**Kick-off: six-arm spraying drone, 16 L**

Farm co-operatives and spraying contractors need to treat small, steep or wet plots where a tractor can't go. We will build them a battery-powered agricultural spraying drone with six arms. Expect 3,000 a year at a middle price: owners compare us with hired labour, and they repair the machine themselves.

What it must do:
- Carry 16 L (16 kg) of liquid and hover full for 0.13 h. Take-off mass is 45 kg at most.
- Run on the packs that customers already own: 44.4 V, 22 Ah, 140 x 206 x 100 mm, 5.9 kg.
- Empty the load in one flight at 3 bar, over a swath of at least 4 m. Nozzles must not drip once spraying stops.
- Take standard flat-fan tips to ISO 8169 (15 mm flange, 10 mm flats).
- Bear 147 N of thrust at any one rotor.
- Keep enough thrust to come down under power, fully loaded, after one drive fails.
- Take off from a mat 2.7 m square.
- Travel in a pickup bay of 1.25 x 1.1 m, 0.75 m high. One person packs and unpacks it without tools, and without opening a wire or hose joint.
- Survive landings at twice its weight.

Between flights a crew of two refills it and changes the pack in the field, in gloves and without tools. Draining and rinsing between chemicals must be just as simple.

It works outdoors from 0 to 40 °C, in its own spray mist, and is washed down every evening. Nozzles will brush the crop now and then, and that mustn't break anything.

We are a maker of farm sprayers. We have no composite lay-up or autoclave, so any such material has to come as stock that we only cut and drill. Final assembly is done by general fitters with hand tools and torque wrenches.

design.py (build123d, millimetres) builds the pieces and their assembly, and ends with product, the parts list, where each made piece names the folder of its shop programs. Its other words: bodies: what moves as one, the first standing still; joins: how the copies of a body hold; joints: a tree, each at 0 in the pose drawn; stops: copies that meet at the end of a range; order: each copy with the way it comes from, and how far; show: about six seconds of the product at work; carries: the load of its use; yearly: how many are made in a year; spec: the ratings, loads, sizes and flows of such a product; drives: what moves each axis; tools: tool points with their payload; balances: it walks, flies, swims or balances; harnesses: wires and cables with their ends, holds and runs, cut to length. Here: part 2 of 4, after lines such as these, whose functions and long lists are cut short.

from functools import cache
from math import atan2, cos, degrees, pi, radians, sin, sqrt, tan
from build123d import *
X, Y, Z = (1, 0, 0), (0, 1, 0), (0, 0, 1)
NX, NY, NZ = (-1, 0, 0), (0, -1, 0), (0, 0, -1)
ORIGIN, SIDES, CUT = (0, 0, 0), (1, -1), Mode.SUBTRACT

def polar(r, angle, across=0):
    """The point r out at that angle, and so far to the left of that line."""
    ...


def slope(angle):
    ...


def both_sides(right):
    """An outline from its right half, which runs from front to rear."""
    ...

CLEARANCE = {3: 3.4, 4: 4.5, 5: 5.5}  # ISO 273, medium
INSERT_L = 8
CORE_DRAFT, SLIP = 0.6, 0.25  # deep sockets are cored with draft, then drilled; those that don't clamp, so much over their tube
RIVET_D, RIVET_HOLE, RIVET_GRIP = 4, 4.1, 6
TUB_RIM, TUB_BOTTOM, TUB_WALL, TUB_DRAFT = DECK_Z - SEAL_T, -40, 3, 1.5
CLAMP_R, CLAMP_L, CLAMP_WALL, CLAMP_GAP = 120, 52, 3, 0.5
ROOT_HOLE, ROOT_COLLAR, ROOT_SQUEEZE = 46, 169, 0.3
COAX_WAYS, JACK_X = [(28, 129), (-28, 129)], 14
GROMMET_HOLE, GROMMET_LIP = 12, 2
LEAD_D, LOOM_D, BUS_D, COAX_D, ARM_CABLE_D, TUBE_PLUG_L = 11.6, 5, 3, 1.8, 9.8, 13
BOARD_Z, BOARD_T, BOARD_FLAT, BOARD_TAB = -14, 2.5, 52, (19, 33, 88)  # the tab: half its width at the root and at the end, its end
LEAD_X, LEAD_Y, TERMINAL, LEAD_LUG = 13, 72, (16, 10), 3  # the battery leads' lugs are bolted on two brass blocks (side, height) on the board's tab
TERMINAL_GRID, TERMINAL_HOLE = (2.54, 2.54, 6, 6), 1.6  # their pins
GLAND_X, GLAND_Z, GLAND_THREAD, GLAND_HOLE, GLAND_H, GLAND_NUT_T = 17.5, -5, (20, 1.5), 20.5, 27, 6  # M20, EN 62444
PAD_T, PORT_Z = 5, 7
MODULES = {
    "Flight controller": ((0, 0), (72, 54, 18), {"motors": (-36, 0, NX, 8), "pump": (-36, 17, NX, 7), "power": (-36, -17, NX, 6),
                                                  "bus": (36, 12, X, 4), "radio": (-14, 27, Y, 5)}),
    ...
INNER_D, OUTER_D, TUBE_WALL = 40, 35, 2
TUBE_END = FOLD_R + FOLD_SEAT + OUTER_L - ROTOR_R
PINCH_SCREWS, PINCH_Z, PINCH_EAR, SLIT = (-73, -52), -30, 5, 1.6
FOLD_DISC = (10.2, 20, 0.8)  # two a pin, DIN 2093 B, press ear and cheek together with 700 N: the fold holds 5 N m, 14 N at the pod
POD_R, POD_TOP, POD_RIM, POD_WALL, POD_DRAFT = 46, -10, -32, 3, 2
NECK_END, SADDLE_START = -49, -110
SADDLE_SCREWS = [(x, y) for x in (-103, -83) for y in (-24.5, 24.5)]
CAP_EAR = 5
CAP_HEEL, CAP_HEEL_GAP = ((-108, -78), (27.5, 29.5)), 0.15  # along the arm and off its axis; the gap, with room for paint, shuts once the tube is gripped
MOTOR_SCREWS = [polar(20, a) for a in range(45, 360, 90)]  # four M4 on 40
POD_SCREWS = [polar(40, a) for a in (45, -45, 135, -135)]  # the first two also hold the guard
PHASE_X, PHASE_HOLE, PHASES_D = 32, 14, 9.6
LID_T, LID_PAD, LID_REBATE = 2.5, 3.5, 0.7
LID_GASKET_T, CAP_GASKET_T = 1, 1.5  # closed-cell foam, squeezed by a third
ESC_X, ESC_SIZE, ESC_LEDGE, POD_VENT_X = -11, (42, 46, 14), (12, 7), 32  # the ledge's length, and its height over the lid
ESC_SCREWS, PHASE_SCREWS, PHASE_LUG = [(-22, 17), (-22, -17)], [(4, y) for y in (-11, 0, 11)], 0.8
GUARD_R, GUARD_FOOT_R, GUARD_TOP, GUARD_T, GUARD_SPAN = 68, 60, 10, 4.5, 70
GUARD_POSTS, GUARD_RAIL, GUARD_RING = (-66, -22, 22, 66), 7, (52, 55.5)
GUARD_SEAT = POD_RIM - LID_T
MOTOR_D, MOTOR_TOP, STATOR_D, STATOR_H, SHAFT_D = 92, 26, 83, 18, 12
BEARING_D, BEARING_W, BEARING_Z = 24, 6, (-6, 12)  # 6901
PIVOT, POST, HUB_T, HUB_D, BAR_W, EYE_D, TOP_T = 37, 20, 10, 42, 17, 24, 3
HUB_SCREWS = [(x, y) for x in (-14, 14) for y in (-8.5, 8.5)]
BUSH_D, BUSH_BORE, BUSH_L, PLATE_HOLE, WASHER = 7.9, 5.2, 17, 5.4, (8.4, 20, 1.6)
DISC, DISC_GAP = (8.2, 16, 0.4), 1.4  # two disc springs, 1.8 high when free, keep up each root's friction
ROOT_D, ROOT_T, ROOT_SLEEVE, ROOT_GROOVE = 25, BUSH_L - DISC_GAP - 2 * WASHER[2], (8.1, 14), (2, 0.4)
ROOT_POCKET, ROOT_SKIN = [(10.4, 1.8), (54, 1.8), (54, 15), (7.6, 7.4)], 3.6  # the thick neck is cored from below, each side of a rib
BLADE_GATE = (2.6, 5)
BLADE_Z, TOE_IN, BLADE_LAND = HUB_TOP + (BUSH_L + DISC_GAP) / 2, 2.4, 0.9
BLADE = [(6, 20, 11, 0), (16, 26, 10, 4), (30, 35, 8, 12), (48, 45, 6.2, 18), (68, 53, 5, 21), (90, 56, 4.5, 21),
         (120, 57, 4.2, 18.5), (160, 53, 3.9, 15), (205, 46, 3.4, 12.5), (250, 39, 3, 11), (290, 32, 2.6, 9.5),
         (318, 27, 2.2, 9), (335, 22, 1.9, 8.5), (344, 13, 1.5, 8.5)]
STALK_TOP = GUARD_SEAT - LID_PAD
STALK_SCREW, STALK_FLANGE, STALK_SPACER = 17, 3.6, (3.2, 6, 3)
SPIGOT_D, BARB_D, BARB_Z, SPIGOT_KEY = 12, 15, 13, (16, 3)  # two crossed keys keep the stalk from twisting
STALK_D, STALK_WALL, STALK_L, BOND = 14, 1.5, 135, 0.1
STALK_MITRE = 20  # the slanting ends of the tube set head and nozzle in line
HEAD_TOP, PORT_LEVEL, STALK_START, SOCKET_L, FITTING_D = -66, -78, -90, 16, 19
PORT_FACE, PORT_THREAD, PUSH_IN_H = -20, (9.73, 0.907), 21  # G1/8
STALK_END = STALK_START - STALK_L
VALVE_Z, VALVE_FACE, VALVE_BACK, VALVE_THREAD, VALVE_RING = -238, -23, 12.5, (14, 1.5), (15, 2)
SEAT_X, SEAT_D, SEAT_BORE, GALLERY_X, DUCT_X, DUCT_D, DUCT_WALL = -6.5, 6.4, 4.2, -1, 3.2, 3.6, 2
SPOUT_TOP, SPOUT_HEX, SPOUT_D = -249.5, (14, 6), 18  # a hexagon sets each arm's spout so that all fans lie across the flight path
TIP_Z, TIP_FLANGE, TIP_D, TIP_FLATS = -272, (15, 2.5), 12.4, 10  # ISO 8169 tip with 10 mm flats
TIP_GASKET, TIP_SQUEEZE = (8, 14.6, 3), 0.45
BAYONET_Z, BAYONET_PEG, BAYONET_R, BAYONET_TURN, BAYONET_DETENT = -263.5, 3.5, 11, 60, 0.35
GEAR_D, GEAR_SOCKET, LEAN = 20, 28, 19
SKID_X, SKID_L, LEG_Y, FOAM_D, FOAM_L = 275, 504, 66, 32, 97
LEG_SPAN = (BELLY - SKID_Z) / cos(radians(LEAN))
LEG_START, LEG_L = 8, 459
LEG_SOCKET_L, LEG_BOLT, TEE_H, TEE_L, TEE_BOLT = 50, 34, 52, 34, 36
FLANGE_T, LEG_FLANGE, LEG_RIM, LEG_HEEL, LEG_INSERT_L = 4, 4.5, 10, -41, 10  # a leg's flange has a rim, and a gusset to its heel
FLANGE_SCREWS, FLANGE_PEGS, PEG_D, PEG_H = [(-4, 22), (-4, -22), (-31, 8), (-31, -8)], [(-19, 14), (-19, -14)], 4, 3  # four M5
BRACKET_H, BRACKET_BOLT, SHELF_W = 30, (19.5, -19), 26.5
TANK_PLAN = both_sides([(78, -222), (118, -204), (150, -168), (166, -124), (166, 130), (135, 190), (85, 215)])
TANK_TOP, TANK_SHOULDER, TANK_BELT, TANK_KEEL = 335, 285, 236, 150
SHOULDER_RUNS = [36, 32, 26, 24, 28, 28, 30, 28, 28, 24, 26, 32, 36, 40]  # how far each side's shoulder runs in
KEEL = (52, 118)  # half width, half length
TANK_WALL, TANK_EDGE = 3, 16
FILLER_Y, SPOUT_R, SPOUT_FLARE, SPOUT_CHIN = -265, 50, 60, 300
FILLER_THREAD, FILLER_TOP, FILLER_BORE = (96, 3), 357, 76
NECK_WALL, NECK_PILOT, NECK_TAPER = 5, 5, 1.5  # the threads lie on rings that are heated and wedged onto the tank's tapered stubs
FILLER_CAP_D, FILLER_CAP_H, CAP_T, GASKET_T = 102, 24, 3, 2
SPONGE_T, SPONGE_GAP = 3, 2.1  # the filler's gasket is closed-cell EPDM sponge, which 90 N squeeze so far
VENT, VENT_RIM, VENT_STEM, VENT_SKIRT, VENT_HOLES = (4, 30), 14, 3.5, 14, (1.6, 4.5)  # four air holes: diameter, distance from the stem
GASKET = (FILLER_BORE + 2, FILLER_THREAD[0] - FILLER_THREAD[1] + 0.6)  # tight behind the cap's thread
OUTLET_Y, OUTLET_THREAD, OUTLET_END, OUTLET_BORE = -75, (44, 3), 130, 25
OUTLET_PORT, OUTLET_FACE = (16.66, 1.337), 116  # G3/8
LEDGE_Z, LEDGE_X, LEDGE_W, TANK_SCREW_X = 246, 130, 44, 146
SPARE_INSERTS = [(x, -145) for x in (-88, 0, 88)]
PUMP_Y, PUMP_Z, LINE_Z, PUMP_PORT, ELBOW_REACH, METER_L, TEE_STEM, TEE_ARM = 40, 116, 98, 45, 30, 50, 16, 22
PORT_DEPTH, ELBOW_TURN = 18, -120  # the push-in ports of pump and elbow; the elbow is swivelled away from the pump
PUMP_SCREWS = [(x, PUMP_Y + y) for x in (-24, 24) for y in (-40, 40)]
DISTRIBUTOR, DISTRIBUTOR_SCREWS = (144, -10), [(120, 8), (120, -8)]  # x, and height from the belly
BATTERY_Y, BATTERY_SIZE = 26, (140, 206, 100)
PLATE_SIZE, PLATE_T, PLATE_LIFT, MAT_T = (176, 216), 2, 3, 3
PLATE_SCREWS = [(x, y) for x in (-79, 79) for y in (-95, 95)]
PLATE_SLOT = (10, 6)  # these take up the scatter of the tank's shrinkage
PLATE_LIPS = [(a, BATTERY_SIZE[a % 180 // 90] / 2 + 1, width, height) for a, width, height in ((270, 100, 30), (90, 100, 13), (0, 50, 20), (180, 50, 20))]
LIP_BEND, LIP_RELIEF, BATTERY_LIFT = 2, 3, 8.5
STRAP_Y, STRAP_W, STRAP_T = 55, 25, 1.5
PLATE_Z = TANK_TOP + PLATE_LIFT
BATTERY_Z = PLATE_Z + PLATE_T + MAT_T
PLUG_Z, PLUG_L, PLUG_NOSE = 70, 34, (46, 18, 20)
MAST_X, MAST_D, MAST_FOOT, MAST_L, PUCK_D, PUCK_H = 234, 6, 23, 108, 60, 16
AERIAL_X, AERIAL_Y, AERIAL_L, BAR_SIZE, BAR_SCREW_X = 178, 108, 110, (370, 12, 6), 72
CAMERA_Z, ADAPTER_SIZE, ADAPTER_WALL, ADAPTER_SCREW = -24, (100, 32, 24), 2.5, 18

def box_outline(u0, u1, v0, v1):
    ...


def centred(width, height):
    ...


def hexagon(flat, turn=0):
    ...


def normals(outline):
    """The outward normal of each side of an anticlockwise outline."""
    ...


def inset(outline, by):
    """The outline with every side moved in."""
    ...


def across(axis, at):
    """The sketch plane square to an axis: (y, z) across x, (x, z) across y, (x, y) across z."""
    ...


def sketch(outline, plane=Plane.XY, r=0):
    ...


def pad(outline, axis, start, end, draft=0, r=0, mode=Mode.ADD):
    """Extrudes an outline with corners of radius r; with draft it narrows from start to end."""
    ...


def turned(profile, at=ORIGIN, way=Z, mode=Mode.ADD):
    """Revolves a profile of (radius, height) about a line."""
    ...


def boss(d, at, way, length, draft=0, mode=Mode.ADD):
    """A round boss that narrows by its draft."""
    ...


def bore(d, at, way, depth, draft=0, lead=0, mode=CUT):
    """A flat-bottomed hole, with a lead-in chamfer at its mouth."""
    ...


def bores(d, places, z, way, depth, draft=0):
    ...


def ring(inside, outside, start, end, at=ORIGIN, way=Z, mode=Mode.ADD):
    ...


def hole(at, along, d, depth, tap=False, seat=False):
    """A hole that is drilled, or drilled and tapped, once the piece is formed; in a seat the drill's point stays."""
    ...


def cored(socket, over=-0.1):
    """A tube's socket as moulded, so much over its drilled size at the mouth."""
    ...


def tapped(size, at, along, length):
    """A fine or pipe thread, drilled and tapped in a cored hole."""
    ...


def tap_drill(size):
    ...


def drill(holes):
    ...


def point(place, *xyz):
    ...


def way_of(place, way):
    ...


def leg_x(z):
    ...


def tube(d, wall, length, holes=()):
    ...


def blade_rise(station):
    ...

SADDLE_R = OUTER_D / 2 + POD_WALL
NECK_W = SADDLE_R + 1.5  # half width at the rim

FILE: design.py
def make_mount_cap():
    """Clamps the outer tube in the saddle. Heels outside the screws keep these from bending the ears."""
    along, off = CAP_HEEL
    with BuildPart() as cap:
        turned([(0, SADDLE_START - 1), (SADDLE_R, SADDLE_START - 1), (SADDLE_R, NECK_END - 3), (SADDLE_R - 3, NECK_END), (0, NECK_END)], way=X)
        pad(box_outline(SADDLE_START - 6, TUBE_END - 4, -30.5, 30.5), "z", 0, CAP_EAR, 2, 4)
        pad(box_outline(SADDLE_START, NECK_END - 0.1, -40, 40), "z", CLAMP_GAP, SADDLE_R + 1, POD_DRAFT, mode=Mode.INTERSECT)
        for s in SIDES:
            pad(box_outline(*along, *sorted(s * y for y in off)), "z", CLAMP_GAP, CAP_HEEL_GAP - CLAMP_GAP, 10, 0.5)
        with BuildPart(mode=CUT):
            boss(OUTER_D, (SADDLE_START - 1, 0, 0), X, 70)
            split(bisect_by=Plane((NECK_END - POD_WALL, 0, 0), z_dir=(-1, 0, -slope(3))))
        for x, y in SADDLE_SCREWS:
            bore(CLEARANCE[4], (x, y, CLAMP_GAP), Z, CAP_EAR - CLAMP_GAP, -3)
    return cap.part


CAP_GASKET = [(x, y) for y, x in both_sides([(OUTER_D / 2, NECK_END - 3.2), (OUTER_D / 2, TUBE_END - 6), (SADDLE_R + 0.4, TUBE_END - 6), (SADDLE_R + 0.4, NECK_END - 0.1)])]


def make_cap_gasket():
    """Shuts the clamping gap round the cable's well."""
    with BuildPart() as gasket:
        pad(CAP_GASKET, "z", 0, CAP_GASKET_T)
    return gasket.part


LID_GASKET = [(POD_R, NECK_W, TUBE_END - 0.5), (POD_R - POD_WALL, NECK_W - POD_WALL, TUBE_END + 2.5)]  # outside and inside: radius, the neck's half width, its end


def pod_rim():
    with BuildSketch() as rim:
        for (r, half, end), mode in zip(LID_GASKET, (Mode.ADD, CUT)):
            Circle(r, mode=mode)
            Polygon(*box_outline(end, 0, -half, half), align=None, mode=mode)
    return rim.sketch


def make_lid_gasket():
    with BuildPart() as gasket:
        extrude(pod_rim(), LID_GASKET_T)
    return gasket.part


def make_heat_sink_lid(drilled=True):
    """Closes the pod from below, cools the controller and carries the stalk; its top is z = 0."""
    with BuildPart() as lid:
        boss(2 * POD_R, ORIGIN, NZ, LID_T, 3)
        pad(box_outline(TUBE_END, 0, -NECK_W, NECK_W), "z", 0, -LID_T, 3, 2)
        extrude(pod_rim(), -LID_REBATE, mode=CUT)
        pad(centred(25, 49), "z", -LID_T, -LID_T - LID_PAD, 3, 8)
        for x, half in ((-64, 17), (-57, 17), (-50, 17), (-43, 17), (-36, 20), (-29, 20), (-22, 12), (-16, 34), (17, 24), (23, 19)):
            pad(box_outline(x - 1.2, x + 1.2, -half, half), "z", -LID_T, -LID_T - 5, 3)
        for x, y in POD_SCREWS + ESC_SCREWS:
            bore(CLEARANCE[3], (x, y, 0), NZ, LID_T, -3)
        bore(4, (POD_VENT_X, 0, 0), NZ, LID_T, -3)
        if drilled:
            drill(LID_HOLES)
    return lid.part


LID_HOLES = [hole((0, s * STALK_SCREW, -LID_T - LID_PAD), Z, 3, 8, tap=True) for s in SIDES]
GUARD_FLOOR = GUARD_SEAT - 3


def guard_r(z):
    return GUARD_FOOT_R + (GUARD_R - GUARD_FOOT_R) * (z - GUARD_FLOOR) / (GUARD_TOP - GUARD_FLOOR)


def sector(profile, start, end, mode=Mode.ADD):
    revolve(sketch(profile, Plane(ORIGIN, (*polar(1, start), 0), (*polar(1, start - 90), 0))), Axis.Z, end - start, mode=mode)


def make_pod_guard():
    """A curved rail round the outer side of the motor, on four posts and a spoked foot; gussets lead a knock into the pod's wall."""
    with BuildPart() as frame:
        boss(2 * GUARD_RING[1], (0, 0, GUARD_FLOOR), Z, GUARD_SEAT - GUARD_FLOOR, -3)
        boss(2 * GUARD_R + 2, (0, 0, GUARD_TOP), NZ, GUARD_RAIL)
        for a in GUARD_POSTS:
            pad([polar(r, a, side) for r, side in box_outline(GUARD_RING[1] - 2, GUARD_R + 0.5, -2.8, 2.8)], "z", GUARD_TOP, GUARD_FLOOR, 1.2)
    with BuildPart() as gusset:
        pad([(POD_R + 0.3, GUARD_SEAT), (guard_r(GUARD_SEAT) - 2, GUARD_SEAT), (guard_r(0) - 2, 0), (POD_R + 0.5, GUARD_SEAT + 14)], "y", -2, 2)
        pad(box_outline(0, 2 * GUARD_R, -1.6, 1.6), "z", GUARD_SEAT, GUARD_TOP, 0.6, mode=Mode.INTERSECT)
    with BuildPart() as guard:
        sector([(34, GUARD_FLOOR), (GUARD_FOOT_R, GUARD_FLOOR), (GUARD_R, GUARD_TOP), (GUARD_R - GUARD_T, GUARD_TOP),
                (guard_r(GUARD_SEAT) - GUARD_T, GUARD_SEAT), (34, GUARD_SEAT)], -GUARD_SPAN - 1, GUARD_SPAN + 1)
        add(frame.part, mode=Mode.INTERSECT)
        for s in SIDES:
            split(bisect_by=Plane((0, 0, GUARD_TOP), z_dir=(*polar(1, s * (GUARD_SPAN - 90)), slope(1.2))))
        for start, end in zip(GUARD_POSTS, GUARD_POSTS[1:]):
            for a, b in ((start + 3.5, (start + end) / 2 - 2), ((start + end) / 2 + 2, end - 3.5)):
                sector(box_outline(POD_R - 1, GUARD_RING[0], GUARD_FLOOR, GUARD_SEAT), a, b, CUT)
        add([Rot(0, 0, a) * gusset.part for a in GUARD_POSTS])
        for x, y in POD_SCREWS[:2]:
            bore(CLEARANCE[3], (x, y, GUARD_FLOOR), Z, 3)
    return guard.part


def hub_bar(disc):
    with BuildSketch() as bar:
        Rectangle(BAR_W, 2 * PIVOT)
        with Locations((0, PIVOT), (0, -PIVOT)):
            Circle(EYE_D / 2)
        if disc:
            Circle(HUB_D / 2)
        fillet([v for v in bar.vertices() if abs(abs(v.X) - BAR_W / 2) < 0.01], 5.5)
    return bar.sketch


HUB_BOLTS = [(0, y) for y in (PIVOT, -PIVOT, POST, -POST)]


def make_propeller_hub():
    with BuildPart() as hub:
        extrude(hub_bar(True), HUB_T)
        for d, places in ((5, HUB_BOLTS), (CLEARANCE[3], HUB_SCREWS), (SHAFT_D, [(0, 0)])):
            with Locations(*places):
                Hole(d / 2)
    return hub.part


def make_hub_plate():
    with BuildPart() as plate:
        extrude(hub_bar(False), TOP_T)
        with Locations(*HUB_BOLTS):
            Hole(PLATE_HOLE / 2)
    return plate.part


def make_pivot_bush():
    with BuildPart() as bush:
        ring(BUSH_BORE, BUSH_D, 0, BUSH_L)
        chamfer(bush.edges().group_by(Axis.Z)[-1].sort_by(SortBy.LENGTH)[-1], 0.3)
    return bush.part


def blade_plane(station, angle):
    """Across the blade: x runs along the chord to the leading edge, which is the higher one."""
    return Plane((station, 0, blade_rise(station)), (0, *polar(1, angle)), X)


def aerofoil(station, thick):
    """The heights of back and belly: even at the root, nearly flat below further out."""
    belly = (thick - BLADE_LAND) * min(0.5, max(0.12, 0.62 - station / 110))
    return thick - BLADE_LAND - belly, belly


def root_sleeve(inside, mode=Mode.ADD):
    r, face, half, floor = ROOT_SLEEVE[1] / 2, ROOT_T / 2, ROOT_GROOVE[0] / 2, ROOT_SLEEVE[1] / 2 - ROOT_GROOVE[1]
    return turned([(inside / 2, -face), (r, -face), (r, -half), (floor, -half), (floor, half), (r, half), (r, face), (inside / 2, face)], mode=mode)


def make_blade_sleeve():
    with BuildPart() as sleeve:
        root_sleeve(ROOT_SLEEVE[0])
    return sleeve.part


def root_pockets():
    with BuildPart() as pockets:
        for outline in (ROOT_POCKET, [(x, -0.85 * y) for x, y in reversed(ROOT_POCKET)]):
            pad(outline, "z", -8, 8, 1, 1.5)
        loft([sketch(box_outline(-30, 30, -20, BLADE_LAND / 2 + aerofoil(station, thick)[0] - ROOT_SKIN), blade_plane(station, angle))
              for station, _, thick, angle in BLADE[:5]], mode=Mode.INTERSECT)
    return pockets.part


@cache
def make_blade_ccw():
    land, r, face, pockets = BLADE_LAND / 2, ROOT_D / 2, ROOT_T / 2, root_pockets()
    with BuildPart() as blade:
        for station, chord, thick, angle in BLADE:
            nose, full = chord / 2, max(0, 1 - station / BLADE[3][0])  # the sections fill out to an oval at the root
            with BuildSketch(blade_plane(station, angle)):
                with BuildLine():
                    for s, high in zip(SIDES, aerofoil(station, thick)):
                        Bezier((nose, s * land), (nose - 0.04 * chord, s * (land + (1.6 - 0.27 * full) * high)),
                               (-0.9 * full * nose, s * (land + (1.03 + 0.3 * full) * high)), (-nose, s * land))
                    Line((nose, land), (nose, -land))
                    Line((-nose, land), (-nose, -land))
                make_face()
        loft()
        turned([(0, -face), (r - 0.1, -face), (r, -land), (r, land), (r - 0.1, face), (0, face)])
        pad(centred(*BLADE_GATE), "x", 1 - r, -r - 0.2)  # the gate is cut off on a pip, clear of the loaded crown
        add(pockets, mode=CUT)
        root_sleeve(0, CUT)
    return blade.part


def make_blade_cw():
    with BuildPart() as blade:
        mirror(make_blade_ccw(), Plane.XZ)
    return blade.part


# ---------------------------------------------------------------- nozzle stalks

def spigot_keys(mode=Mode.ADD):
    for size in (SPIGOT_KEY, SPIGOT_KEY[::-1]):
        pad(centred(*size), "z", HEAD_TOP, HEAD_TOP + BARB_Z - 2, mode=mode)


def make_stalk_root():
    """Silicone: it lets the stalk give when it meets the crop."""
    with BuildPart() as root:
        pad(centred(24, 47), "z", STALK_TOP, STALK_TOP - STALK_FLANGE, 1, 9)
        boss(23, (0, 0, STALK_TOP), NZ, STALK_TOP - HEAD_TOP, 3)
        bore(SPIGOT_D - 0.4, (0, 0, HEAD_TOP), Z, STALK_TOP - HEAD_TOP, lead=1)
        spigot_keys(CUT)
        bore(BARB_D + 0.2, (0, 0, STALK_TOP), NZ, STALK_TOP - HEAD_TOP - BARB_Z)
        for s in SIDES:
            bore(STALK_SPACER[1], (0, s * STALK_SCREW, STALK_TOP), NZ, STALK_FLANGE)
    return root.part


def stalk_seat(z, s):
    """The glue seat for the tube's end at z; it opens upward, or with s = -1 downward."""
    depth = SOCKET_L + 3
    with BuildPart() as seat:
        bore(STALK_D + BOND + 2 * depth * slope(CORE_DRAFT), (0, 0, z + s * SOCKET_L), (0, 0, -s), depth, CORE_DRAFT, 0.5, Mode.ADD)
        split(bisect_by=Plane((0, 0, z), z_dir=(-s * slope(STALK_MITRE), 0, s)))
    return seat.part


def stalk_passage(mode=CUT):
    return bore(STALK_D - 2 * STALK_WALL, (0, 0, STALK_START - 3), Z, HEAD_TOP - 0.5 - STALK_START, 1, mode=mode)


PORT_HOLE = tapped(PORT_THREAD, (PORT_FACE, 0, PORT_LEVEL), X, 8)
VALVE_HOLE = tapped(VALVE_THREAD, (VALVE_FACE, 0, VALVE_Z), X, 11)


def make_stalk_head(drilled=True):
    foot = STALK_START - SOCKET_L
    with BuildPart() as head:
        turned([(0, foot), (FITTING_D / 2, foot), (FITTING_D / 2, HEAD_TOP), (SPIGOT_D / 2, HEAD_TOP), (SPIGOT_D / 2, HEAD_TOP + BARB_Z),
                (BARB_D / 2, HEAD_TOP + BARB_Z), (BARB_D / 2, HEAD_TOP + BARB_Z + 1), (SPIGOT_D / 2 - 1, HEAD_TOP + 18), (0, HEAD_TOP + 18)])
        boss(16, (0, 0, PORT_LEVEL), NX, -PORT_FACE)
        spigot_keys()
        bore(6.5, (0, 0, HEAD_TOP + 18), NZ, 18, 1)
        add(stalk_seat(STALK_START, -1), mode=CUT)
        stalk_passage()
        bore(tap_drill(PORT_THREAD), PORT_HOLE["at"], X, 18, 0.5)
        if drilled:
            drill([PORT_HOLE])
    return head.part


def make_stalk_tube():
    with BuildPart() as stalk:
        ring(STALK_D - 2 * STALK_WALL, STALK_D, -3, STALK_L + 3, way=X)
        for end, keep in ((0, Keep.TOP), (STALK_L, Keep.BOTTOM)):
            split(bisect_by=Plane((end, 0, 0), z_dir=(1, 0, slope(STALK_MITRE))), keep=keep)
    return stalk.part


def valve_room(mode=CUT):
    """The cartridge's bore, the gallery round the seat, and the seat's bore."""
    r, seat, way = tap_drill(VALVE_THREAD) / 2, SEAT_D / 2, SEAT_BORE / 2
    return turned([(0, VALVE_FACE), (r, VALVE_FACE), (r, SEAT_X - 3), (r - 0.1, GALLERY_X), (seat + 0.1, GALLERY_X), (seat, SEAT_X), (way, SEAT_X),
                   (way - 0.15, VALVE_BACK - 3), (0, VALVE_BACK - 3)], (0, 0, VALVE_Z), X, mode)


def make_nozzle_body(drilled=True):
    top, floor, r, (flats, length) = STALK_END + SOCKET_L, STALK_END - 4.5, FITTING_D / 2, SPOUT_HEX
    with BuildPart() as body:
        turned([(0, floor - 0.3), (r, floor), (r, top - 3.2), (11, top - 3), (11, top), (0, top)])
        turned([(0, SPOUT_TOP), (10, SPOUT_TOP), (10, SPOUT_TOP + 3), (0, SPOUT_TOP + 3.3)])
        turned([(0, VALVE_FACE), (10.5, VALVE_FACE), (10.5, GALLERY_X + 3), (5, GALLERY_X + 3.2), (5, VALVE_BACK - 1), (2, VALVE_BACK), (0, VALVE_BACK)], (0, 0, VALVE_Z), X)
        pad(box_outline(0, 8.5, -2, 2), "z", SPOUT_TOP + 1, floor + 1)
        boss(DUCT_D + 2 * DUCT_WALL, (DUCT_X, 0, SPOUT_TOP), Z, VALVE_Z - SPOUT_TOP)  # the outlet duct's wall
        pad(hexagon(flats / 2), "z", SPOUT_TOP, SPOUT_TOP - length)
        add(stalk_seat(STALK_END, 1), mode=CUT)
        valve_room()
        bore(STALK_D - 2 * STALK_WALL, (0, 0, STALK_END + 3), NZ, 5, 1)
        bore(DUCT_D, (-DUCT_X, 0, STALK_END), NZ, STALK_END - VALVE_Z - 4.5, 0.5)
        bore(10.6, (0, 0, SPOUT_TOP - length), Z, length + 0.5, 1)
        bore(DUCT_D, (DUCT_X, 0, SPOUT_TOP), Z, VALVE_Z - SPOUT_TOP, 0.5)
        if drilled:
            drill([VALVE_HOLE])
    return body.part


CAP_TOP, CAP_STEP, SPOUT_END = BAYONET_Z + 5, BAYONET_Z - 3.5, TIP_Z + TIP_GASKET[2] - TIP_SQUEEZE


def make_nozzle_spout():
    """Bonded under the body; its two pegs take the cap, and its nose presses the tip's gasket."""
    r, nose, (flats, length) = SPOUT_D / 2, TIP_GASKET[1] / 2, SPOUT_HEX
    with BuildPart() as spout:
        turned([(4.75, SPOUT_END), (nose - 0.3, SPOUT_END), (nose, SPOUT_END + 0.3), (nose, CAP_STEP + 0.8), (r - 0.5, CAP_STEP + 0.9), (r, CAP_STEP + 1.4), (r, CAP_TOP + 0.8),
                (10.5, CAP_TOP + 1), (10.5, SPOUT_TOP - 4.5), (12, SPOUT_TOP - 4.3), (12, SPOUT_TOP - 1.7), (10.5, SPOUT_TOP - 1.5), (10.5, SPOUT_TOP), (5.3, SPOUT_TOP)])
        for s in SIDES:
            boss(BAYONET_PEG, (0, s * BAYONET_R, BAYONET_Z), (0, -s, 0), 3)
        pad(hexagon((flats + BOND) / 2), "z", SPOUT_TOP - length, SPOUT_TOP, -CORE_DRAFT, mode=CUT)
    return spout.part


def bayonet_entries(mode=CUT):
    """The two grooves that lead the pegs down to the cap's windows."""
    outline = [polar(u, 90 + BAYONET_TURN, v) for u, v in centred(2 * BAYONET_R + 0.6, BAYONET_PEG + 1)]
    return pad(outline, "z", CAP_TOP, BAYONET_Z - BAYONET_PEG / 2 - 0.8, mode=mode)


def make_nozzle_cap():
    """A bayonet cap: ramps draw it up until the pegs drop behind a detent; its slot keys the tip's flats."""
    seat, rest = TIP_Z - TIP_FLANGE[1], BAYONET_Z + BAYONET_PEG / 2
    stop, sill = BAYONET_PEG / 2 + 0.1, rest - BAYONET_PEG - 0.6
    window = [(stop, sill), (stop, rest), (-0.3, rest), (-1.2, rest - BAYONET_DETENT), (-2.2, rest - BAYONET_DETENT), (-8.6, rest + 0.6), (-8.6, sill)]
    with BuildPart() as cap:
        turned([(0, seat - 3), (7, seat - 3), (10.5, seat - 2), (10.5, CAP_STEP - 3.5), (13.5, CAP_STEP - 1), (13.5, CAP_TOP), (0, CAP_TOP)])
        pad(box_outline(-18, 18, seat, CAP_TOP), "y", -1.5, 1.5, r=2)  # wings for the fingers
        bore(SPOUT_D + 0.4, (0, 0, CAP_TOP), NZ, CAP_TOP - CAP_STEP, 0.6, lead=0.4)
        bore(TIP_FLANGE[0] + 0.35, (0, 0, CAP_STEP), NZ, CAP_STEP - seat, 0.6)
        with BuildSketch(across("z", seat)):
            Circle(TIP_D / 2 + 0.15)
            Rectangle(2 * TIP_D, TIP_FLATS + 0.2, mode=Mode.INTERSECT)
        extrude(amount=-3, mode=CUT)
        bayonet_entries()
        for s in SIDES:
            pad([(s * u, z) for u, z in window], "y", 0, s * 14, mode=CUT)
    return cap.part


# ---------------------------------------------------------------- landing gear; z runs up the leg

LEVEL = Rot(0, LEAN, 0)  # the level frame, as a leg sees it
LEG_HOLES = [hole((x, 0, GEAR_D / 2), NZ, CLEARANCE[4], GEAR_D + 2) for x in (LEG_BOLT - LEG_START, LEG_SPAN - TEE_BOLT - LEG_START)]
SKID_HOLES = [hole((SKID_L / 2 + s * LEG_Y, -GEAR_D / 2, 0), Y, RIVET_HOLE, 5) for s in SIDES]
LEG_BORE = hole((0, 0, -LEG_SOCKET_L), Z, GEAR_D + SLIP, LEG_SOCKET_L - LEG_START, seat=True)
LEG_SOCKET_HOLES = [LEG_BORE, hole((GEAR_SOCKET / 2 + 1, 0, -LEG_BOLT), NX, CLEARANCE[4], GEAR_SOCKET + 4),
                    *[hole(point(LEVEL, x, y, 0), way_of(LEVEL, NZ), d, LEG_FLANGE + 1) for d, places in ((CLEARANCE[5], FLANGE_SCREWS), (PEG_D, FLANGE_PEGS)) for x, y in places]]
SHELF_SCREW = TANK_SCREW_X - leg_x(LEDGE_Z)
BRACKET_BORE = hole((0, 0, -BRACKET_H), Z, GEAR_D, BRACKET_H + 10, seat=True)
BRACKET_HOLES = [BRACKET_BORE, hole((BRACKET_BOLT[0], -6, BRACKET_BOLT[1]), Y, CLEARANCE[4], 14),
                 hole(point(LEVEL, SHELF_SCREW, 0, 0), way_of(LEVEL, NZ), CLEARANCE[5] + 1, FLANGE_T + 3)]


def level_plate(outline, r, top=0, depth=FLANGE_T, draft=1):
    """A level flange whose edges draw along the leg."""
    with BuildPart() as plate:
        pad(outline, "z", 25, -20, draft, r)
        split(bisect_by=Plane(LEVEL).offset(-top), keep=Keep.BOTTOM)
        split(bisect_by=Plane(LEVEL).offset(-depth))
    return plate.part


def make_landing_strut():
    return tube(GEAR_D, TUBE_WALL, LEG_L, LEG_HOLES)


def make_skid():
    return tube(GEAR_D, TUBE_WALL, SKID_L, SKID_HOLES)


def make_skid_sleeve():
    return tube(FOAM_D, (FOAM_D - GEAR_D) / 2, FOAM_L)


def flange_gate(end):
    return level_plate(box_outline(-8, -3, 30, end), 0, depth=2.4, draft=0)


def make_leg_socket(drilled=True):
    outline = [(15.5, -14), (15.5, 14), (5, 32), (-14, 32), (LEG_HEEL, 15), (LEG_HEEL, -15), (-14, -32), (5, -32)]
    heel, neck = LEG_HEEL + 1.5, -GEAR_SOCKET / 2
    with BuildPart() as gusset:
        pad(box_outline(heel, neck + 2, -2.4, 2.4), "z", 25, -LEG_BOLT, 0.6)
        pad([(heel, 25), (heel, -heel * slope(LEAN) - LEG_RIM - 1), (neck + 2, 6 - LEG_BOLT), (neck + 2, 25)], "y", -3, 3, mode=Mode.INTERSECT)
    with BuildPart() as socket:
        add(level_plate(outline, 5, depth=LEG_RIM))
        add(level_plate(inset(outline, 3.8), 2.5, LEG_FLANGE, LEG_RIM + 1, -1), mode=CUT)
        boss(GEAR_SOCKET - 0.45, (0, 0, -LEG_SOCKET_L), Z, LEG_SOCKET_L + 10, -0.6)
        add([gusset.part, flange_gate(32)])
        split(bisect_by=Plane(LEVEL), keep=Keep.BOTTOM)
        cored(LEG_BORE)
        bore(GEAR_D - 3, (0, 0, -LEG_START), Z, 20, -8)
        if drilled:
            drill(LEG_SOCKET_HOLES)
    return socket.part


LEG_FOOT = LEG_SPAN - LEG_START - LEG_L
TEE_BORE = hole((0, 0, TEE_H), NZ, GEAR_D + SLIP, TEE_H - LEG_FOOT, seat=True)
TEE_HOLES = [TEE_BORE, hole((GEAR_SOCKET / 2, 0, TEE_BOLT), NX, CLEARANCE[4], GEAR_SOCKET + 3), hole((GEAR_SOCKET / 2, 0, 0), NX, RIVET_HOLE, 7)]


def make_skid_tee(drilled=True):
    with BuildPart() as tee:
        boss(GEAR_SOCKET, (0, -TEE_L / 2, 0), Y, TEE_L)
        boss(GEAR_SOCKET - 1.5, ORIGIN, Z, TEE_H)
        for s in SIDES:
            boss(9, (s * GEAR_SOCKET / 2, 0, TEE_BOLT), (-s, 0, 0), 3, -3)
        bore(GEAR_D + SLIP, (0, TEE_L / 2, 0), NY, TEE_L, lead=0.8)
        cored(TEE_BORE)
        bore(GEAR_D - 2, (0, 0, LEG_FOOT), NZ, LEG_FOOT, 1)
        if drilled:
            drill(TEE_HOLES)
    return tee.part

def make_tank_bracket(drilled=True):
    """A slit collar on the leg, with a gusseted shelf under the tank's ledge."""
    tip = SHELF_SCREW - 8
    with BuildPart() as gussets:
        for s in SIDES:
            pad(box_outline(tip + 3, -4, s * 10.5 - 2, s * 10.5 + 2), "z", 25, -BRACKET_H, 0.6)
        split(bisect_by=Plane((-8, 0, 3 - BRACKET_H), z_dir=(0.85, 0, 1)))
    with BuildPart() as bracket:
        boss(GEAR_SOCKET - 1.4, (0, 0, -BRACKET_H), Z, BRACKET_H + 10, -1)
        pad(box_outline(11, BRACKET_BOLT[0] + 6.5, -PINCH_EAR - 0.1, PINCH_EAR + 0.1), "z", 0, -BRACKET_H, 0.6, 1)
        add(gussets.part)
        split(bisect_by=Plane(LEVEL), keep=Keep.BOTTOM)
        add(level_plate(box_outline(tip, -2, -SHELF_W / 2, SHELF_W / 2), 3))
        cored(BRACKET_BORE)
        pad(box_outline(5, 30, -SLIT / 2, SLIT / 2), "z", 0, -BRACKET_H, -0.6, mode=CUT)
        if drilled:
            drill(BRACKET_HOLES)
    return bracket.part


# ---------------------------------------------------------------- tank

CHIN = Plane((0, FILLER_Y - SPOUT_R, SPOUT_CHIN), X, (0, 0.5, 1))  # the spout's slanting underside
TANK_HOLES = [hole((0, OUTLET_Y, OUTLET_END), Z, OUTLET_BORE, 2 * TANK_WALL), hole((0, FILLER_Y, FILLER_TOP), NZ, FILLER_BORE, 2 * TANK_WALL)]
NECKS = {"filler": (FILLER_THREAD, (0, FILLER_Y, TANK_TOP), Z, FILLER_TOP - TANK_TOP), "outlet": (OUTLET_THREAD, (0, OUTLET_Y, TANK_KEEL), NZ, TANK_KEEL - OUTLET_END)}
PLATE_INSERTS = [(x, BATTERY_Y + y) for x, y in PLATE_SCREWS]
LEDGES = [(s * TANK_SCREW_X, s * t * LEG_Y) for s in SIDES for t in SIDES]
TANK_INSERTS = [(TANK_TOP, NZ, SPARE_INSERTS + PLATE_INSERTS), (TANK_KEEL, Z, PUMP_SCREWS), (LEDGE_Z, Z, LEDGES)]  # M5


@cache
def tank_heart():
    """The faceted solid that lies one edge radius inside the tank's skin."""
    with BuildPart() as heart:
        pad(centred(600, 600), "z", TANK_KEEL + TANK_EDGE, TANK_TOP - TANK_EDGE)
        for corner, n, run in zip(TANK_PLAN, normals(TANK_PLAN), SHOULDER_RUNS):
            reach = n.dot(Vector(corner))
            keel = abs(n.X) * (KEEL[0] - 35) + abs(n.Y) * (KEEL[1] - 35) + 35
            for z, lean in ((TANK_BELT, slope(2)), (TANK_SHOULDER, run / (TANK_TOP - TANK_SHOULDER)), (TANK_BELT, (keel - reach) / (TANK_BELT - TANK_KEEL))):
                split(bisect_by=Plane((*corner, z), z_dir=(n.X, n.Y, lean)).offset(-TANK_EDGE), keep=Keep.BOTTOM)
    return heart.part


def spout_form(wall):
    r, flare = SPOUT_R - wall, SPOUT_FLARE + wall
    root = FILLER_Y + 43
    x, y = r + flare / 2, root + flare * sin(pi / 3)
    with BuildPart() as spout:
        with BuildSketch(across("z", TANK_BELT)):
            with BuildLine():
                ThreePointArc((-r, FILLER_Y), (0, FILLER_Y - r), (r, FILLER_Y))
                for s in SIDES:
                    Line((s * r, FILLER_Y), (s * r, root))
                    TangentArc((s * r, root), (s * x, y), tangent=(0, 1))
                Line((x, y), (-x, y))
            make_face()
        extrude(amount=TANK_TOP - wall - TANK_BELT)
        fillet([e for e in spout.edges().group_by(Axis.Z)[-1] if e.center().Y < y - 1], 6 - wall)
        split(bisect_by=CHIN.offset(wall))
    return spout.part


@cache
def tank_form(wall):
    """The shut tank as it leaves the mould, so far inside its skin."""
    with BuildPart() as form:
        add(tank_heart())
        offset(amount=TANK_EDGE - wall, kind=Kind.ARC)
        add(spout_form(wall))
        for size, root, way, length in NECKS.values():
            r, flare = size[0] / 2 - NECK_WALL - wall, 0.5 + wall / 2
            foot = r + (length - 1 - flare) * slope(NECK_TAPER)
            turned([(0, -wall - 2), (foot + flare + 2, -wall - 2), (foot, flare - wall), (r, length - wall - 1), (r - 1, length - wall), (0, length - wall)], root, way)
        for x, y in LEDGES:
            near, far = sorted((x / TANK_SCREW_X * (LEDGE_X - wall), 2 * x))
            with BuildPart(mode=CUT) as ledge:
                pad(box_outline(near, far, y - LEDGE_W / 2 - wall, y + LEDGE_W / 2 + wall), "z", LEDGE_Z + wall, TANK_KEEL, -3, 6 + wall)
                fillet(ledge.edges().group_by(Axis.Z)[-1], 3 + wall)
        r, deep, corner = 3 + wall, INSERT_L + 1 + wall, 0.3 + wall / 2
        cup = [(0, 0), (r, 0), (r, deep - corner), (r - corner, deep), (0, deep)]  # the wall closes over each insert
        add([turned(cup, (x, y, z), way, Mode.PRIVATE) for z, way, places in TANK_INSERTS for x, y in places], mode=CUT)
    return form.part


def make_tank():
    with BuildPart() as tank:
        add(tank_form(0))
        add(tank_form(TANK_WALL), mode=CUT)
        drill(TANK_HOLES)
    return tank.part


def neck(name):
    (d, pitch), _, _, length = NECKS[name]
    inside, pilot = d / 2 - NECK_WALL, d / 2 - 0.65 * pitch
    with BuildPart() as part:
        turned([(inside + (length - 2) * slope(NECK_TAPER), 1), (d / 2, 1), (d / 2, length - NECK_PILOT - 2), (pilot, length - NECK_PILOT), (pilot, length),
                (inside, length), (inside, length - 1)])
    return part.part


def make_filler_neck():
    return neck("filler")


def make_outlet_neck():
    return neck("outlet")


def cap_bore(size, at, way, depth, threaded):
    """Cored at the minor diameter; the thread stops short of the floor."""
    d, pitch = size
    bore(d - pitch, at, way, depth, CORE_DRAFT)
    if threaded:
        bore(d, at, way, depth - CAP_RUN_OUT)


CAP_RUN_OUT = 5
GASKET_GAP = 0.85 * GASKET_T  # as squeezed


def make_filler_cap(threaded=True):
    """z = 0 is the inside of its top."""
    rim = CAP_T - FILLER_CAP_H
    with BuildPart() as cap:
        boss(FILLER_CAP_D, (0, 0, rim), Z, FILLER_CAP_H, 1.5)
        fillet(cap.edges().group_by(Axis.Z)[-1], 3)
        turned([(0, CAP_T - 0.6), (41, CAP_T - 0.6), (42.5, CAP_T), (0, CAP_T)], mode=CUT)
        cap_bore(FILLER_THREAD, (0, 0, rim), Z, -rim, threaded)
        ring(VENT_RIM - 2.4, VENT_RIM, CAP_T - 1, CAP_T + 0.4, (*VENT, 0))
        bore(VENT_STEM, (*VENT, 0), Z, CAP_T)
        bores(VENT_HOLES[0], [(VENT[0] + x, VENT[1] + y) for x, y in (polar(VENT_HOLES[1], a) for a in range(0, 360, 90))], 0, Z, CAP_T)
    return cap.part


def make_filler_gasket():
    with BuildPart() as gasket:
        ring(*GASKET, 0, SPONGE_T)
    return gasket.part


OUTLET_CAP_HOLE, OUTLET_CAP_DEPTH = tapped(OUTLET_PORT, (0, 0, OUTLET_FACE), Z, 16), 19


def make_outlet_cap(threaded=True):
    floor = OUTLET_END - GASKET_GAP
    top = floor + OUTLET_CAP_DEPTH
    with BuildPart() as cap:
        boss(OUTLET_THREAD[0] + 5.5, (0, 0, top), NZ, top - floor + CAP_T, 1.5)
        for a in range(0, 360, 45):
            boss(3, (*polar(OUTLET_THREAD[0] / 2 + 2.3, a), top), NZ, 16, 1.5)
        boss(23, (0, 0, floor), NZ, floor - OUTLET_FACE, 1.5)
        cap_bore(OUTLET_THREAD, (0, 0, top), NZ, OUTLET_CAP_DEPTH, threaded)
        bore(tap_drill(OUTLET_PORT), (0, 0, OUTLET_FACE), Z, floor - OUTLET_FACE, 1)
        if threaded:
            drill([OUTLET_CAP_HOLE])
    return cap.part


def plate_floor():
    """The flat of the battery plate, up to the roots of its lips."""
    with BuildSketch() as floor:
        RectangleRounded(*PLATE_SIZE, 8)
        for a, face, width, _ in PLATE_LIPS:
            root, half = face - LIP_BEND, width / 2
            Polygon(*[polar(u, a, v) for u, v in box_outline(root, root + 30, -half, half)], align=None, mode=CUT)
            with Locations(*[polar(root + 11, a, s * (half + LIP_RELIEF / 2)) for s in SIDES]):
                SlotOverall(30, LIP_RELIEF, rotation=a, mode=CUT)
            corners = [Vector(polar(PLATE_SIZE[a % 180 // 90] / 2, a, s * (half + LIP_RELIEF))) for s in SIDES]
            fillet([floor.vertices().sort_by_distance(corner)[0] for corner in corners], 2)
        for at in PLATE_SCREWS:
            with Locations(at):
                SlotOverall(*PLATE_SLOT, rotation=degrees(atan2(at[1], at[0])), mode=CUT)
        with GridLocations(BATTERY_SIZE[0] + 4, 2 * STRAP_Y, 2, 2):
            SlotOverall(STRAP_W + 6, 4, rotation=90, mode=CUT)
        for s in SIDES:  # herringbone slots
            with Locations(*[(s * 32, y) for y in range(-75, 76, 25)]):
                SlotOverall(50, 9, rotation=s * 25, mode=CUT)
    return floor.sketch


def lip_outline(start, end, width, plane):
    """A lip runs along the plane's x; its free corners are round."""
    with BuildSketch(plane) as lip:
        Polygon(*box_outline(start, end, -width / 2, width / 2), align=None)
        fillet(lip.vertices().group_by(Axis.X)[-1], 5)
    return lip.sketch


def make_battery_plate():
    knee = PLATE_T + LIP_BEND
    with BuildPart() as plate:
        extrude(plate_floor(), PLATE_T)
        for a, face, width, height in PLATE_LIPS:
            out, along, root = (*polar(1, a), 0), (*polar(1, a - 90), 0), polar(face - LIP_BEND, a)
            revolve(sketch(box_outline(0, PLATE_T, -width / 2, width / 2), Plane((*root, 0), Z, out)), Axis((*root, knee), along), 90)
            extrude(lip_outline(knee, height, width, Plane((*polar(face, a), 0), Z, out)), PLATE_T)
    return plate.part


MAT_SIZE = (BATTERY_SIZE[0] - 4, BATTERY_SIZE[1] - 6)


def make_battery_mat():
    with BuildPart() as mat:
        pad(centred(*MAT_SIZE), "z", 0, MAT_T, r=6)
    return mat.part


# ---------------------------------------------------------------- bought units

def make_motor_base():
    with BuildPart() as base:
        turned([(BEARING_D / 2, POD_TOP), (43, POD_TOP), (45, -8), (45, -5), (25, -5), (25, -1), (16, -1), (16, STATOR_H),
                (BEARING_D / 2, STATOR_H), (BEARING_D / 2, BEARING_Z[1]), (10.5, BEARING_Z[1]), (10.5, 0), (BEARING_D / 2, 0)])
        for a in range(30, 330, 50):
            sector(box_outline(29, 40, POD_TOP, -5), a + 5, a + 45, CUT)
        bore(PHASE_HOLE, (PHASE_X, 0, POD_TOP), Z, 9)
        for x, y in MOTOR_SCREWS:
            bore(4, (x, y, POD_TOP), Z, 9)
    return base.part


def make_motor_stator():
    with BuildPart() as stator:
        turned([(16, 0), (29, 0), (30, -3), (39, -3), (40, 0), (STATOR_D / 2, 0), (STATOR_D / 2, STATOR_H), (40, STATOR_H),
                (39, STATOR_H + 3), (30, STATOR_H + 3), (29, STATOR_H), (16, STATOR_H)])
        with PolarLocations(36, 36):
            Box(14, 1, 60, mode=CUT)
    return stator.part


def make_motor_bell():
    """Bell, magnet ring and shaft."""
    rim, magnets, shaft = MOTOR_D / 2, STATOR_D / 2 + 0.5, SHAFT_D / 2
    with BuildPart() as bell:
        turned([(0, -9), (shaft, -9), (shaft, -7.1), (shaft - 0.25, -7.1), (shaft - 0.25, -6), (shaft, -6), (shaft, STATOR_H), (7.8, STATOR_H),
                (7.8, 18.6), (21, 18.6), (24, 22), (magnets, 22), (magnets, -4), (rim, -4), (rim, 22), (rim - 2, 24), (23, MOTOR_TOP),
                (shaft - 0.02, MOTOR_TOP), (shaft - 0.02, MOTOR_TOP + 3.5), (shaft - 0.5, MOTOR_TOP + 4), (0, MOTOR_TOP + 4)])
        for x, y in HUB_SCREWS:
            bore(3, (x, y, MOTOR_TOP), NZ, 8)
    return bell.part


def make_ring(inside, outside, start, end):
    """Bearing rings, spacers and inserts."""
    with BuildPart() as part:
        ring(inside, outside, start, end)
    return part.part


def make_washer(inside, outside, thick):
    return make_ring(inside, outside, 0, thick)


def make_disc_springs():
    """Two in series, as fitted."""
    inside, outside, thick, middle = DISC[0] / 2, DISC[1] / 2, DISC[2], DISC_GAP / 2
    with BuildPart() as pair:
        turned([(outside, 0), (outside, thick), (inside + 0.5, middle), (outside, DISC_GAP - thick), (outside, DISC_GAP), (outside - 0.5, DISC_GAP),
                (inside, middle + thick), (inside, middle - thick), (outside - 0.5, 0)])
    return pair.part


def make_fold_springs(high):
    """Two disc springs, rim to rim, as fitted."""
    inside, outside, thick, middle = FOLD_DISC[0] / 2, FOLD_DISC[1] / 2, FOLD_DISC[2], high / 2
    with BuildPart() as pair:
        turned([(inside, 0), (inside + 0.5, 0), (outside, middle - thick), (outside, middle + thick), (inside + 0.5, high), (inside, high),
                (inside, high - thick), (outside - 0.5, middle), (inside, thick)])
    return pair.part


def make_clinch_nut(d, shank, outside, high):
    with BuildPart() as nut:
        ring(d, outside, 0, high)
        ring(d, shank, -0.9, 0)
    return nut.part


def make_breather():
    seat, back = GROMMET_HOLE / 2, -TUB_WALL
    with BuildPart() as plug:
        turned([(0, 4), (7, 4), (8, 3), (8, 0), (seat, 0), (seat, back), (seat + 0.8, back), (seat - 0.3, back - 2), (4, back - 2), (4, 2), (0, 2)])
    return plug.part


def make_clip(groove, outside, thick, mouth):
    with BuildPart() as clip:
        ring(groove, outside, 0, thick)
        pad(box_outline(-mouth / 2, mouth / 2, -outside, 0), "z", 0, thick, mode=CUT)
    return clip.part


def make_speed_controller():
    """Its base is screwed to the lid; three screw terminals for the motor face down under its ledge."""
    length, width, height = ESC_SIZE
    with BuildPart() as esc:
        pad(centred(length, width), "z", 0, height, r=6)
        pad(box_outline(length / 2 - ESC_LEDGE[0], length, -width, width), "z", 0, ESC_LEDGE[1], mode=CUT)
        bores(3, [(x - ESC_X, y) for x, y in ESC_SCREWS], 0, Z, 7)
        bores(4, [(x - ESC_X, y) for x, y in PHASE_SCREWS], ESC_LEDGE[1], Z, 6.3)
    return esc.part


def make_phase_grommet():
    """Pushed up into the mount's roof round the motor's leads; its slit and its three holes are drawn as one bore."""
    r, eye = PHASE_HOLE / 2 + ROOT_SQUEEZE, PHASES_D / 2 - 0.1
    with BuildPart() as grommet:
        turned([(eye + 1.5, -1), (r + 1.2, -1), (r + 1.2, 0), (r, 0), (r, POD_WALL), (eye, POD_WALL), (eye, POD_WALL - 2)])
    return grommet.part


def make_vent_patch():
    with BuildPart() as patch:
        boss(10, ORIGIN, Z, 0.3)
    return patch.part


def make_inlet_terminal():
    side, height = TERMINAL
    with BuildPart() as terminal:
        pad(centred(side, side), "z", 0, height, r=1)
        bore(8, (0, 0, height), NZ, height - 0.7)
        with GridLocations(*TERMINAL_GRID):
            Box(1, 1, BOARD_T + 1, align=(Align.CENTER, Align.CENTER, Align.MAX))
    return terminal.part


def make_cable_gland():
    """Body, seal and dome nut, tightened on the lead; z = 0 is the wall's outside."""
    r, grip, end = GLAND_THREAD[0] / 2, LEAD_D / 2, -TUB_WALL - GLAND_NUT_T
    with BuildPart() as gland:
        turned([(0, end), (r - 0.7, end), (r, end + 0.7), (r, 0), (12.4, 0), (12.4, 1), (10.6, 1), (10.6, 8), (12, 8), (12, 20), (10.5, 24.5), (8, GLAND_H), (0, GLAND_H)])
        for start, stop in ((1, 6.5), (7.5, 17)):
            pad(hexagon(12.5), "z", start, stop, r=1)
        turned([(0, end), (7.5, end), (7.5, 8), (grip, 12), (grip, GLAND_H - 3), (7, GLAND_H), (0, GLAND_H)], mode=CUT)
    return gland.part


def make_gland_nut():
    with BuildPart() as nut:
        pad(hexagon(13), "z", 0, GLAND_NUT_T, r=1)
        bore(GLAND_THREAD[0], ORIGIN, Z, GLAND_NUT_T)
    return nut.part


def socket(at, way, pins):
    """The mouth of a JST GH socket."""
    extrude(sketch(centred(4.6, 1.25 * pins + 1.8), Plane(at, Z, way)), -3.2, mode=CUT)


def make_module(name):
    _, (length, width, height), ports = MODULES[name]
    with BuildPart() as module:
        pad(centred(length, width), "z", 0, height, r=3)
        chamfer(module.edges().group_by(Axis.Z)[-1], 1)
        for x, y, way, pins in ports.values():
            socket((x, y, PORT_Z), way, pins)
        if name == "Radio":
            for a in range(0, 360, 60):  # the fan's grille
                sector(box_outline(6, 15, height - 5, height), a + 5, a + 55, CUT)
            for s in SIDES:
                ring(6.2, 8.6, 0, 4.2, (s * JACK_X, width / 2, PORT_Z + 3), NY, CUT)  # SMA jacks
    return module.part


def make_camera():
    """Lens in the middle, a lamp on each side; it looks along z."""
    width, height, depth = ADAPTER_SIZE
    with BuildPart() as camera:
        pad(inset(centred(width, height), ADAPTER_WALL + 0.8), "z", ADAPTER_WALL, depth + 1, r=7.5)
        boss(18, (0, 0, depth), Z, 12)
        bore(12, (0, 0, depth + 12), NZ, 1)
        pad(centred(6.8, 4.6), "z", ADAPTER_WALL, ADAPTER_WALL + 3.2, mode=CUT)
        for s in SIDES:
            bore(CLEARANCE[4], (s * ADAPTER_SCREW, 0, ADAPTER_WALL), Z, depth)
    return camera.part


def make_camera_lamp():
    with BuildPart() as lens:
        turned([(0, 0), (9, 0), (9, 1.5), (6, 3), (0, 3.5)])
    return lens.part


def make_satellite_antenna():
    r = PUCK_D / 2
    with BuildPart() as puck:
        boss(PUCK_D, ORIGIN, Z, PUCK_H)
        fillet(puck.edges().group_by(Axis.Z)[-1], 6)
        fillet(puck.edges().group_by(Axis.Z)[0], 3)
        ring(2 * r - 16, 2 * r - 13, PUCK_H - 1, PUCK_H, mode=CUT)
    return puck.part


def make_aerial():
    with BuildPart() as aerial:
        turned([(0, -AERIAL_L), (3, -AERIAL_L), (4, 2 - AERIAL_L), (5, -24), (6, -22), (6, 0), (0, 0)])
        bore(4, ORIGIN, NZ, 10)
    return aerial.part


def make_battery():
    width, length, height = BATTERY_SIZE
    with BuildPart() as pack:
        pad(box_outline(-width / 2, width / 2, 0, height), "y", -length / 2, length / 2, r=6)
        pad([(x, PLUG_Z + z) for x, z in centred(*PLUG_NOSE[:2])], "y", length / 2, length / 2 - PLUG_NOSE[2] - 1, r=5, mode=CUT)
    return pack.part


def make_battery_plug():
    nose = centred(*PLUG_NOSE[:2])
    with BuildPart() as plug:
        pad(inset(nose, -0.03), "y", 0, -PLUG_NOSE[2], r=5)  # tight in the pack's socket, for its spring contacts
        pad(inset(nose, -2), "y", 0, PLUG_L, r=6)
    return plug.part


def make_battery_strap():
    half, top, foot = BATTERY_SIZE[0] / 2, BATTERY_Z + BATTERY_SIZE[2], PLATE_Z
    with BuildPart() as strap:
        with BuildSketch(Plane.XZ):
            for grow, mode in ((STRAP_T, Mode.ADD), (0, CUT)):
                with BuildSketch(mode=mode) as loop:
                    Polygon(*inset(box_outline(-half, half, foot, top), -grow), align=None)
                    fillet(loop.vertices().group_by(Axis.Y)[-1], 6 + grow)
        extrude(amount=STRAP_W / 2, both=True)
    return strap.part


PUMP_SOCKET, METER_SOCKET = (-110, 13, 0), (-19, 19, 11.5)
PUMP_ROTOR = [(0, -99), (4, -99), (4, -88), (14, -88), (14, -40), (4, -40), (4, -20), (0, -20)]


def make_pump_body():
    """Foot, diaphragm head with two push-in ports, and motor; the origin is on the shaft, amid the head."""
    foot, port = TANK_KEEL - PUMP_Z, LINE_Z - PUMP_Z
    with BuildPart() as pump:
        pad(centred(62, 94), "z", foot, foot - 4, r=6)
        pad(centred(62, 62), "x", -25, 22, r=12)
        turned([(0, -100), (23, -100), (26, -97), (26, -25), (0, -25)], way=X)
        boss(44, (22, 0, 0), X, 8, 10)
        boss(21, (0, -PUMP_PORT, port), Y, 2 * PUMP_PORT)
        turned([(0, -100), (4.02, -100), (4.02, -88.2), (14.5, -88.2), (14.5, -39.8), (4.02, -39.8), (4.02, -21), (10, -21), (10, -9), (0, -9)], way=X, mode=CUT)
        for s in SIDES:
            bore(12 if s > 0 else 12.2, (0, s * PUMP_PORT, port), (0, -s, 0), PORT_DEPTH)
        bore(7.8, (0, -PUMP_PORT, port), Y, 2 * PUMP_PORT)
        ring(8.3, 12, 0, 10, PUMP_SOCKET, X)  # M12 socket with pins, IEC 61076-2-101
        for x, y in PUMP_SCREWS:
            bore(6.8, (x, y - PUMP_Y, foot), NZ, 4)
    return pump.part


def make_pump_rotor():
    with BuildPart() as rotor:
        turned(PUMP_ROTOR, way=X)
        boss(15, (-20, 0, 1.5), X, 10)  # the eccentric that works the diaphragm
    return rotor.part


def make_flow_meter():
    """Its stem goes into the pump's outlet at y = 0."""
    with BuildPart() as meter:
        turned([(0, -18), (6, -18), (6, 0), (10.5, 0), (10.5, METER_L), (0, METER_L)], way=Y)
        boss(32, (0, 19, -12), Z, 30)
        boss(11, METER_SOCKET, X, 6)
        bore(8, METER_SOCKET, X, 7.5)  # M8 socket, IEC 61076-2-104
        bore(8, (0, -18, 0), Y, METER_L + 18)
        bore(12, (0, METER_L, 0), NY, 14)
    return meter.part


def push_in_port(way, hose):
    turned([(0, 0), (hose / 2 + 2.5, 0), (hose / 2 + 2.5, 9), (hose / 2 + 3.5, 10), (hose / 2 + 3.5, TEE_ARM - 3), (hose / 2 + 1, TEE_ARM - 3),
            (hose / 2 + 1, TEE_ARM - 1.5), (hose / 2 + 3, TEE_ARM - 1.5), (hose / 2 + 3, TEE_ARM), (0, TEE_ARM)], way=way)


def make_hose_tee():
    with BuildPart() as tee:
        Box(17, 17, 17)
        turned([(0, 0), (8, 0), (8, TEE_STEM), (6, TEE_STEM), (6, TEE_STEM + 14), (0, TEE_STEM + 14)], way=NY)
        for way in (X, NX):
            push_in_port(way, 8)
        bore(8, (-TEE_ARM, 0, 0), X, 2 * TEE_ARM)
        bore(7.5, ORIGIN, NY, TEE_STEM + 14)
    return tee.part


def make_distributor():
    x, z = DISTRIBUTOR
    with BuildPart() as block:
        Box(16, 16, -2 * z)
        pad(box_outline(-31, 0, -14, 14), "z", -z, -z - FLANGE_T, r=3)
        for way in (X, Y, NY, NZ):
            push_in_port(way, 8)
        Box(9, 9, 9, mode=CUT)
        for way in (X, Y, NY, NZ):
            bore(8, ORIGIN, way, TEE_ARM)
        for u, v in DISTRIBUTOR_SCREWS:
            bore(CLEARANCE[4], (u - x, v, -z), NZ, FLANGE_T)
    return block.part


def make_stalk_fitting():
    with BuildPart() as fitting:
        turned([(0, -6), (PORT_THREAD[0] / 2, -6), (PORT_THREAD[0] / 2, 0), (6.9, 0), (6.9, 18.5), (5, 18.5), (5, 19.6), (6, 19.6), (6, PUSH_IN_H), (0, PUSH_IN_H)])
        pad(hexagon(7), "z", 0, 5)
        bore(6, (0, 0, -6), Z, 10)
        bore(7.9, (0, 0, PUSH_IN_H), NZ, 18.5)
    return fitting.part


def make_outlet_elbow():
    drop = LINE_Z - OUTLET_FACE
    with BuildPart() as elbow:
        boss(OUTLET_PORT[0], (0, 0, drop), Z, 8 - drop)
        pad(hexagon(10), "z", 0, -6)
        turned([(0, -10), (8, -10), (10.5, -7), (10.5, ELBOW_REACH - 3), (8, ELBOW_REACH - 3), (8, ELBOW_REACH), (0, ELBOW_REACH)], (0, 0, drop), Y)
        bore(8.4, (0, 0, 8), NZ, 8 - drop)
        bore(12.2, (0, ELBOW_REACH, drop), NY, PORT_DEPTH)
        bore(7.8, (0, ELBOW_REACH, drop), NY, ELBOW_REACH + 5)
    return elbow.part


def make_strainer():
    with BuildPart() as strainer:
        turned([(10, 0), (OUTLET_THREAD[0] / 2 - 1.9, 0), (OUTLET_THREAD[0] / 2 - 1.9, GASKET_T), (12, GASKET_T), (11, 28), (0, 28), (0, 26), (9, 26)])
        with Locations((0, 0, 14)):
            with PolarLocations(10, 8):
                Box(6, 3, 20, mode=CUT)
    return strainer.part


def make_vent_valve():
    """Its skirt lies over the air holes inside the cap: it lifts to let air in, and shuts against slop."""
    stem, skirt, top = VENT_STEM / 2, VENT_SKIRT / 2, CAP_T - 0.6
    with BuildPart() as valve:
        turned([(0, -1.8), (stem + 1, -1.6), (skirt, -0.3), (skirt, 0.3), (skirt - 0.8, 0.3), (stem + 1, -0.7), (stem + 0.6, 0), (stem, 0), (stem, top),
                (stem + 0.8, top), (stem + 0.8, top + 0.6), (stem - 0.6, top + 2.2), (0, top + 2.2)])
    return valve.part


def make_blind_grommet(cable):
    """Closed by a skin that the cable pierces and stretches."""
    with BuildPart() as grommet:
        inner, seat, back = GROMMET_HOLE / 2 - 2, GROMMET_HOLE / 2, -TUB_WALL
        turned([(inner + 0.5, back - GROMMET_LIP), (seat - 0.3, back - GROMMET_LIP), (seat + 0.8, back - 0.5), (seat + 0.8, back), (seat, back), (seat, 0),
                (seat + 2, 0), (seat + 1.5, GROMMET_LIP), (inner + 0.5, GROMMET_LIP), (inner, 1), (inner, back - 1)])
        ring(cable - 0.2, GROMMET_HOLE - 2, back / 2 - 0.5, back / 2 + 0.5)
    return grommet.part


RUBBER_GROMMET_HOLE = 16  # hole in the panel
RUBBER_GROMMET_T = 2  # panel thickness
RUBBER_GROMMET_BORE = 12  # bore, for the cable
RUBBER_GROMMET_OD = 21  # flange diameter
RUBBER_GROMMET_F = 2  # flange thickness, each side
RUBBER_GROMMET_H = 6  # height over all
RUBBER_GROMMET_SKIN = 0  # skin that closes the bore at the outer face, 0 if open
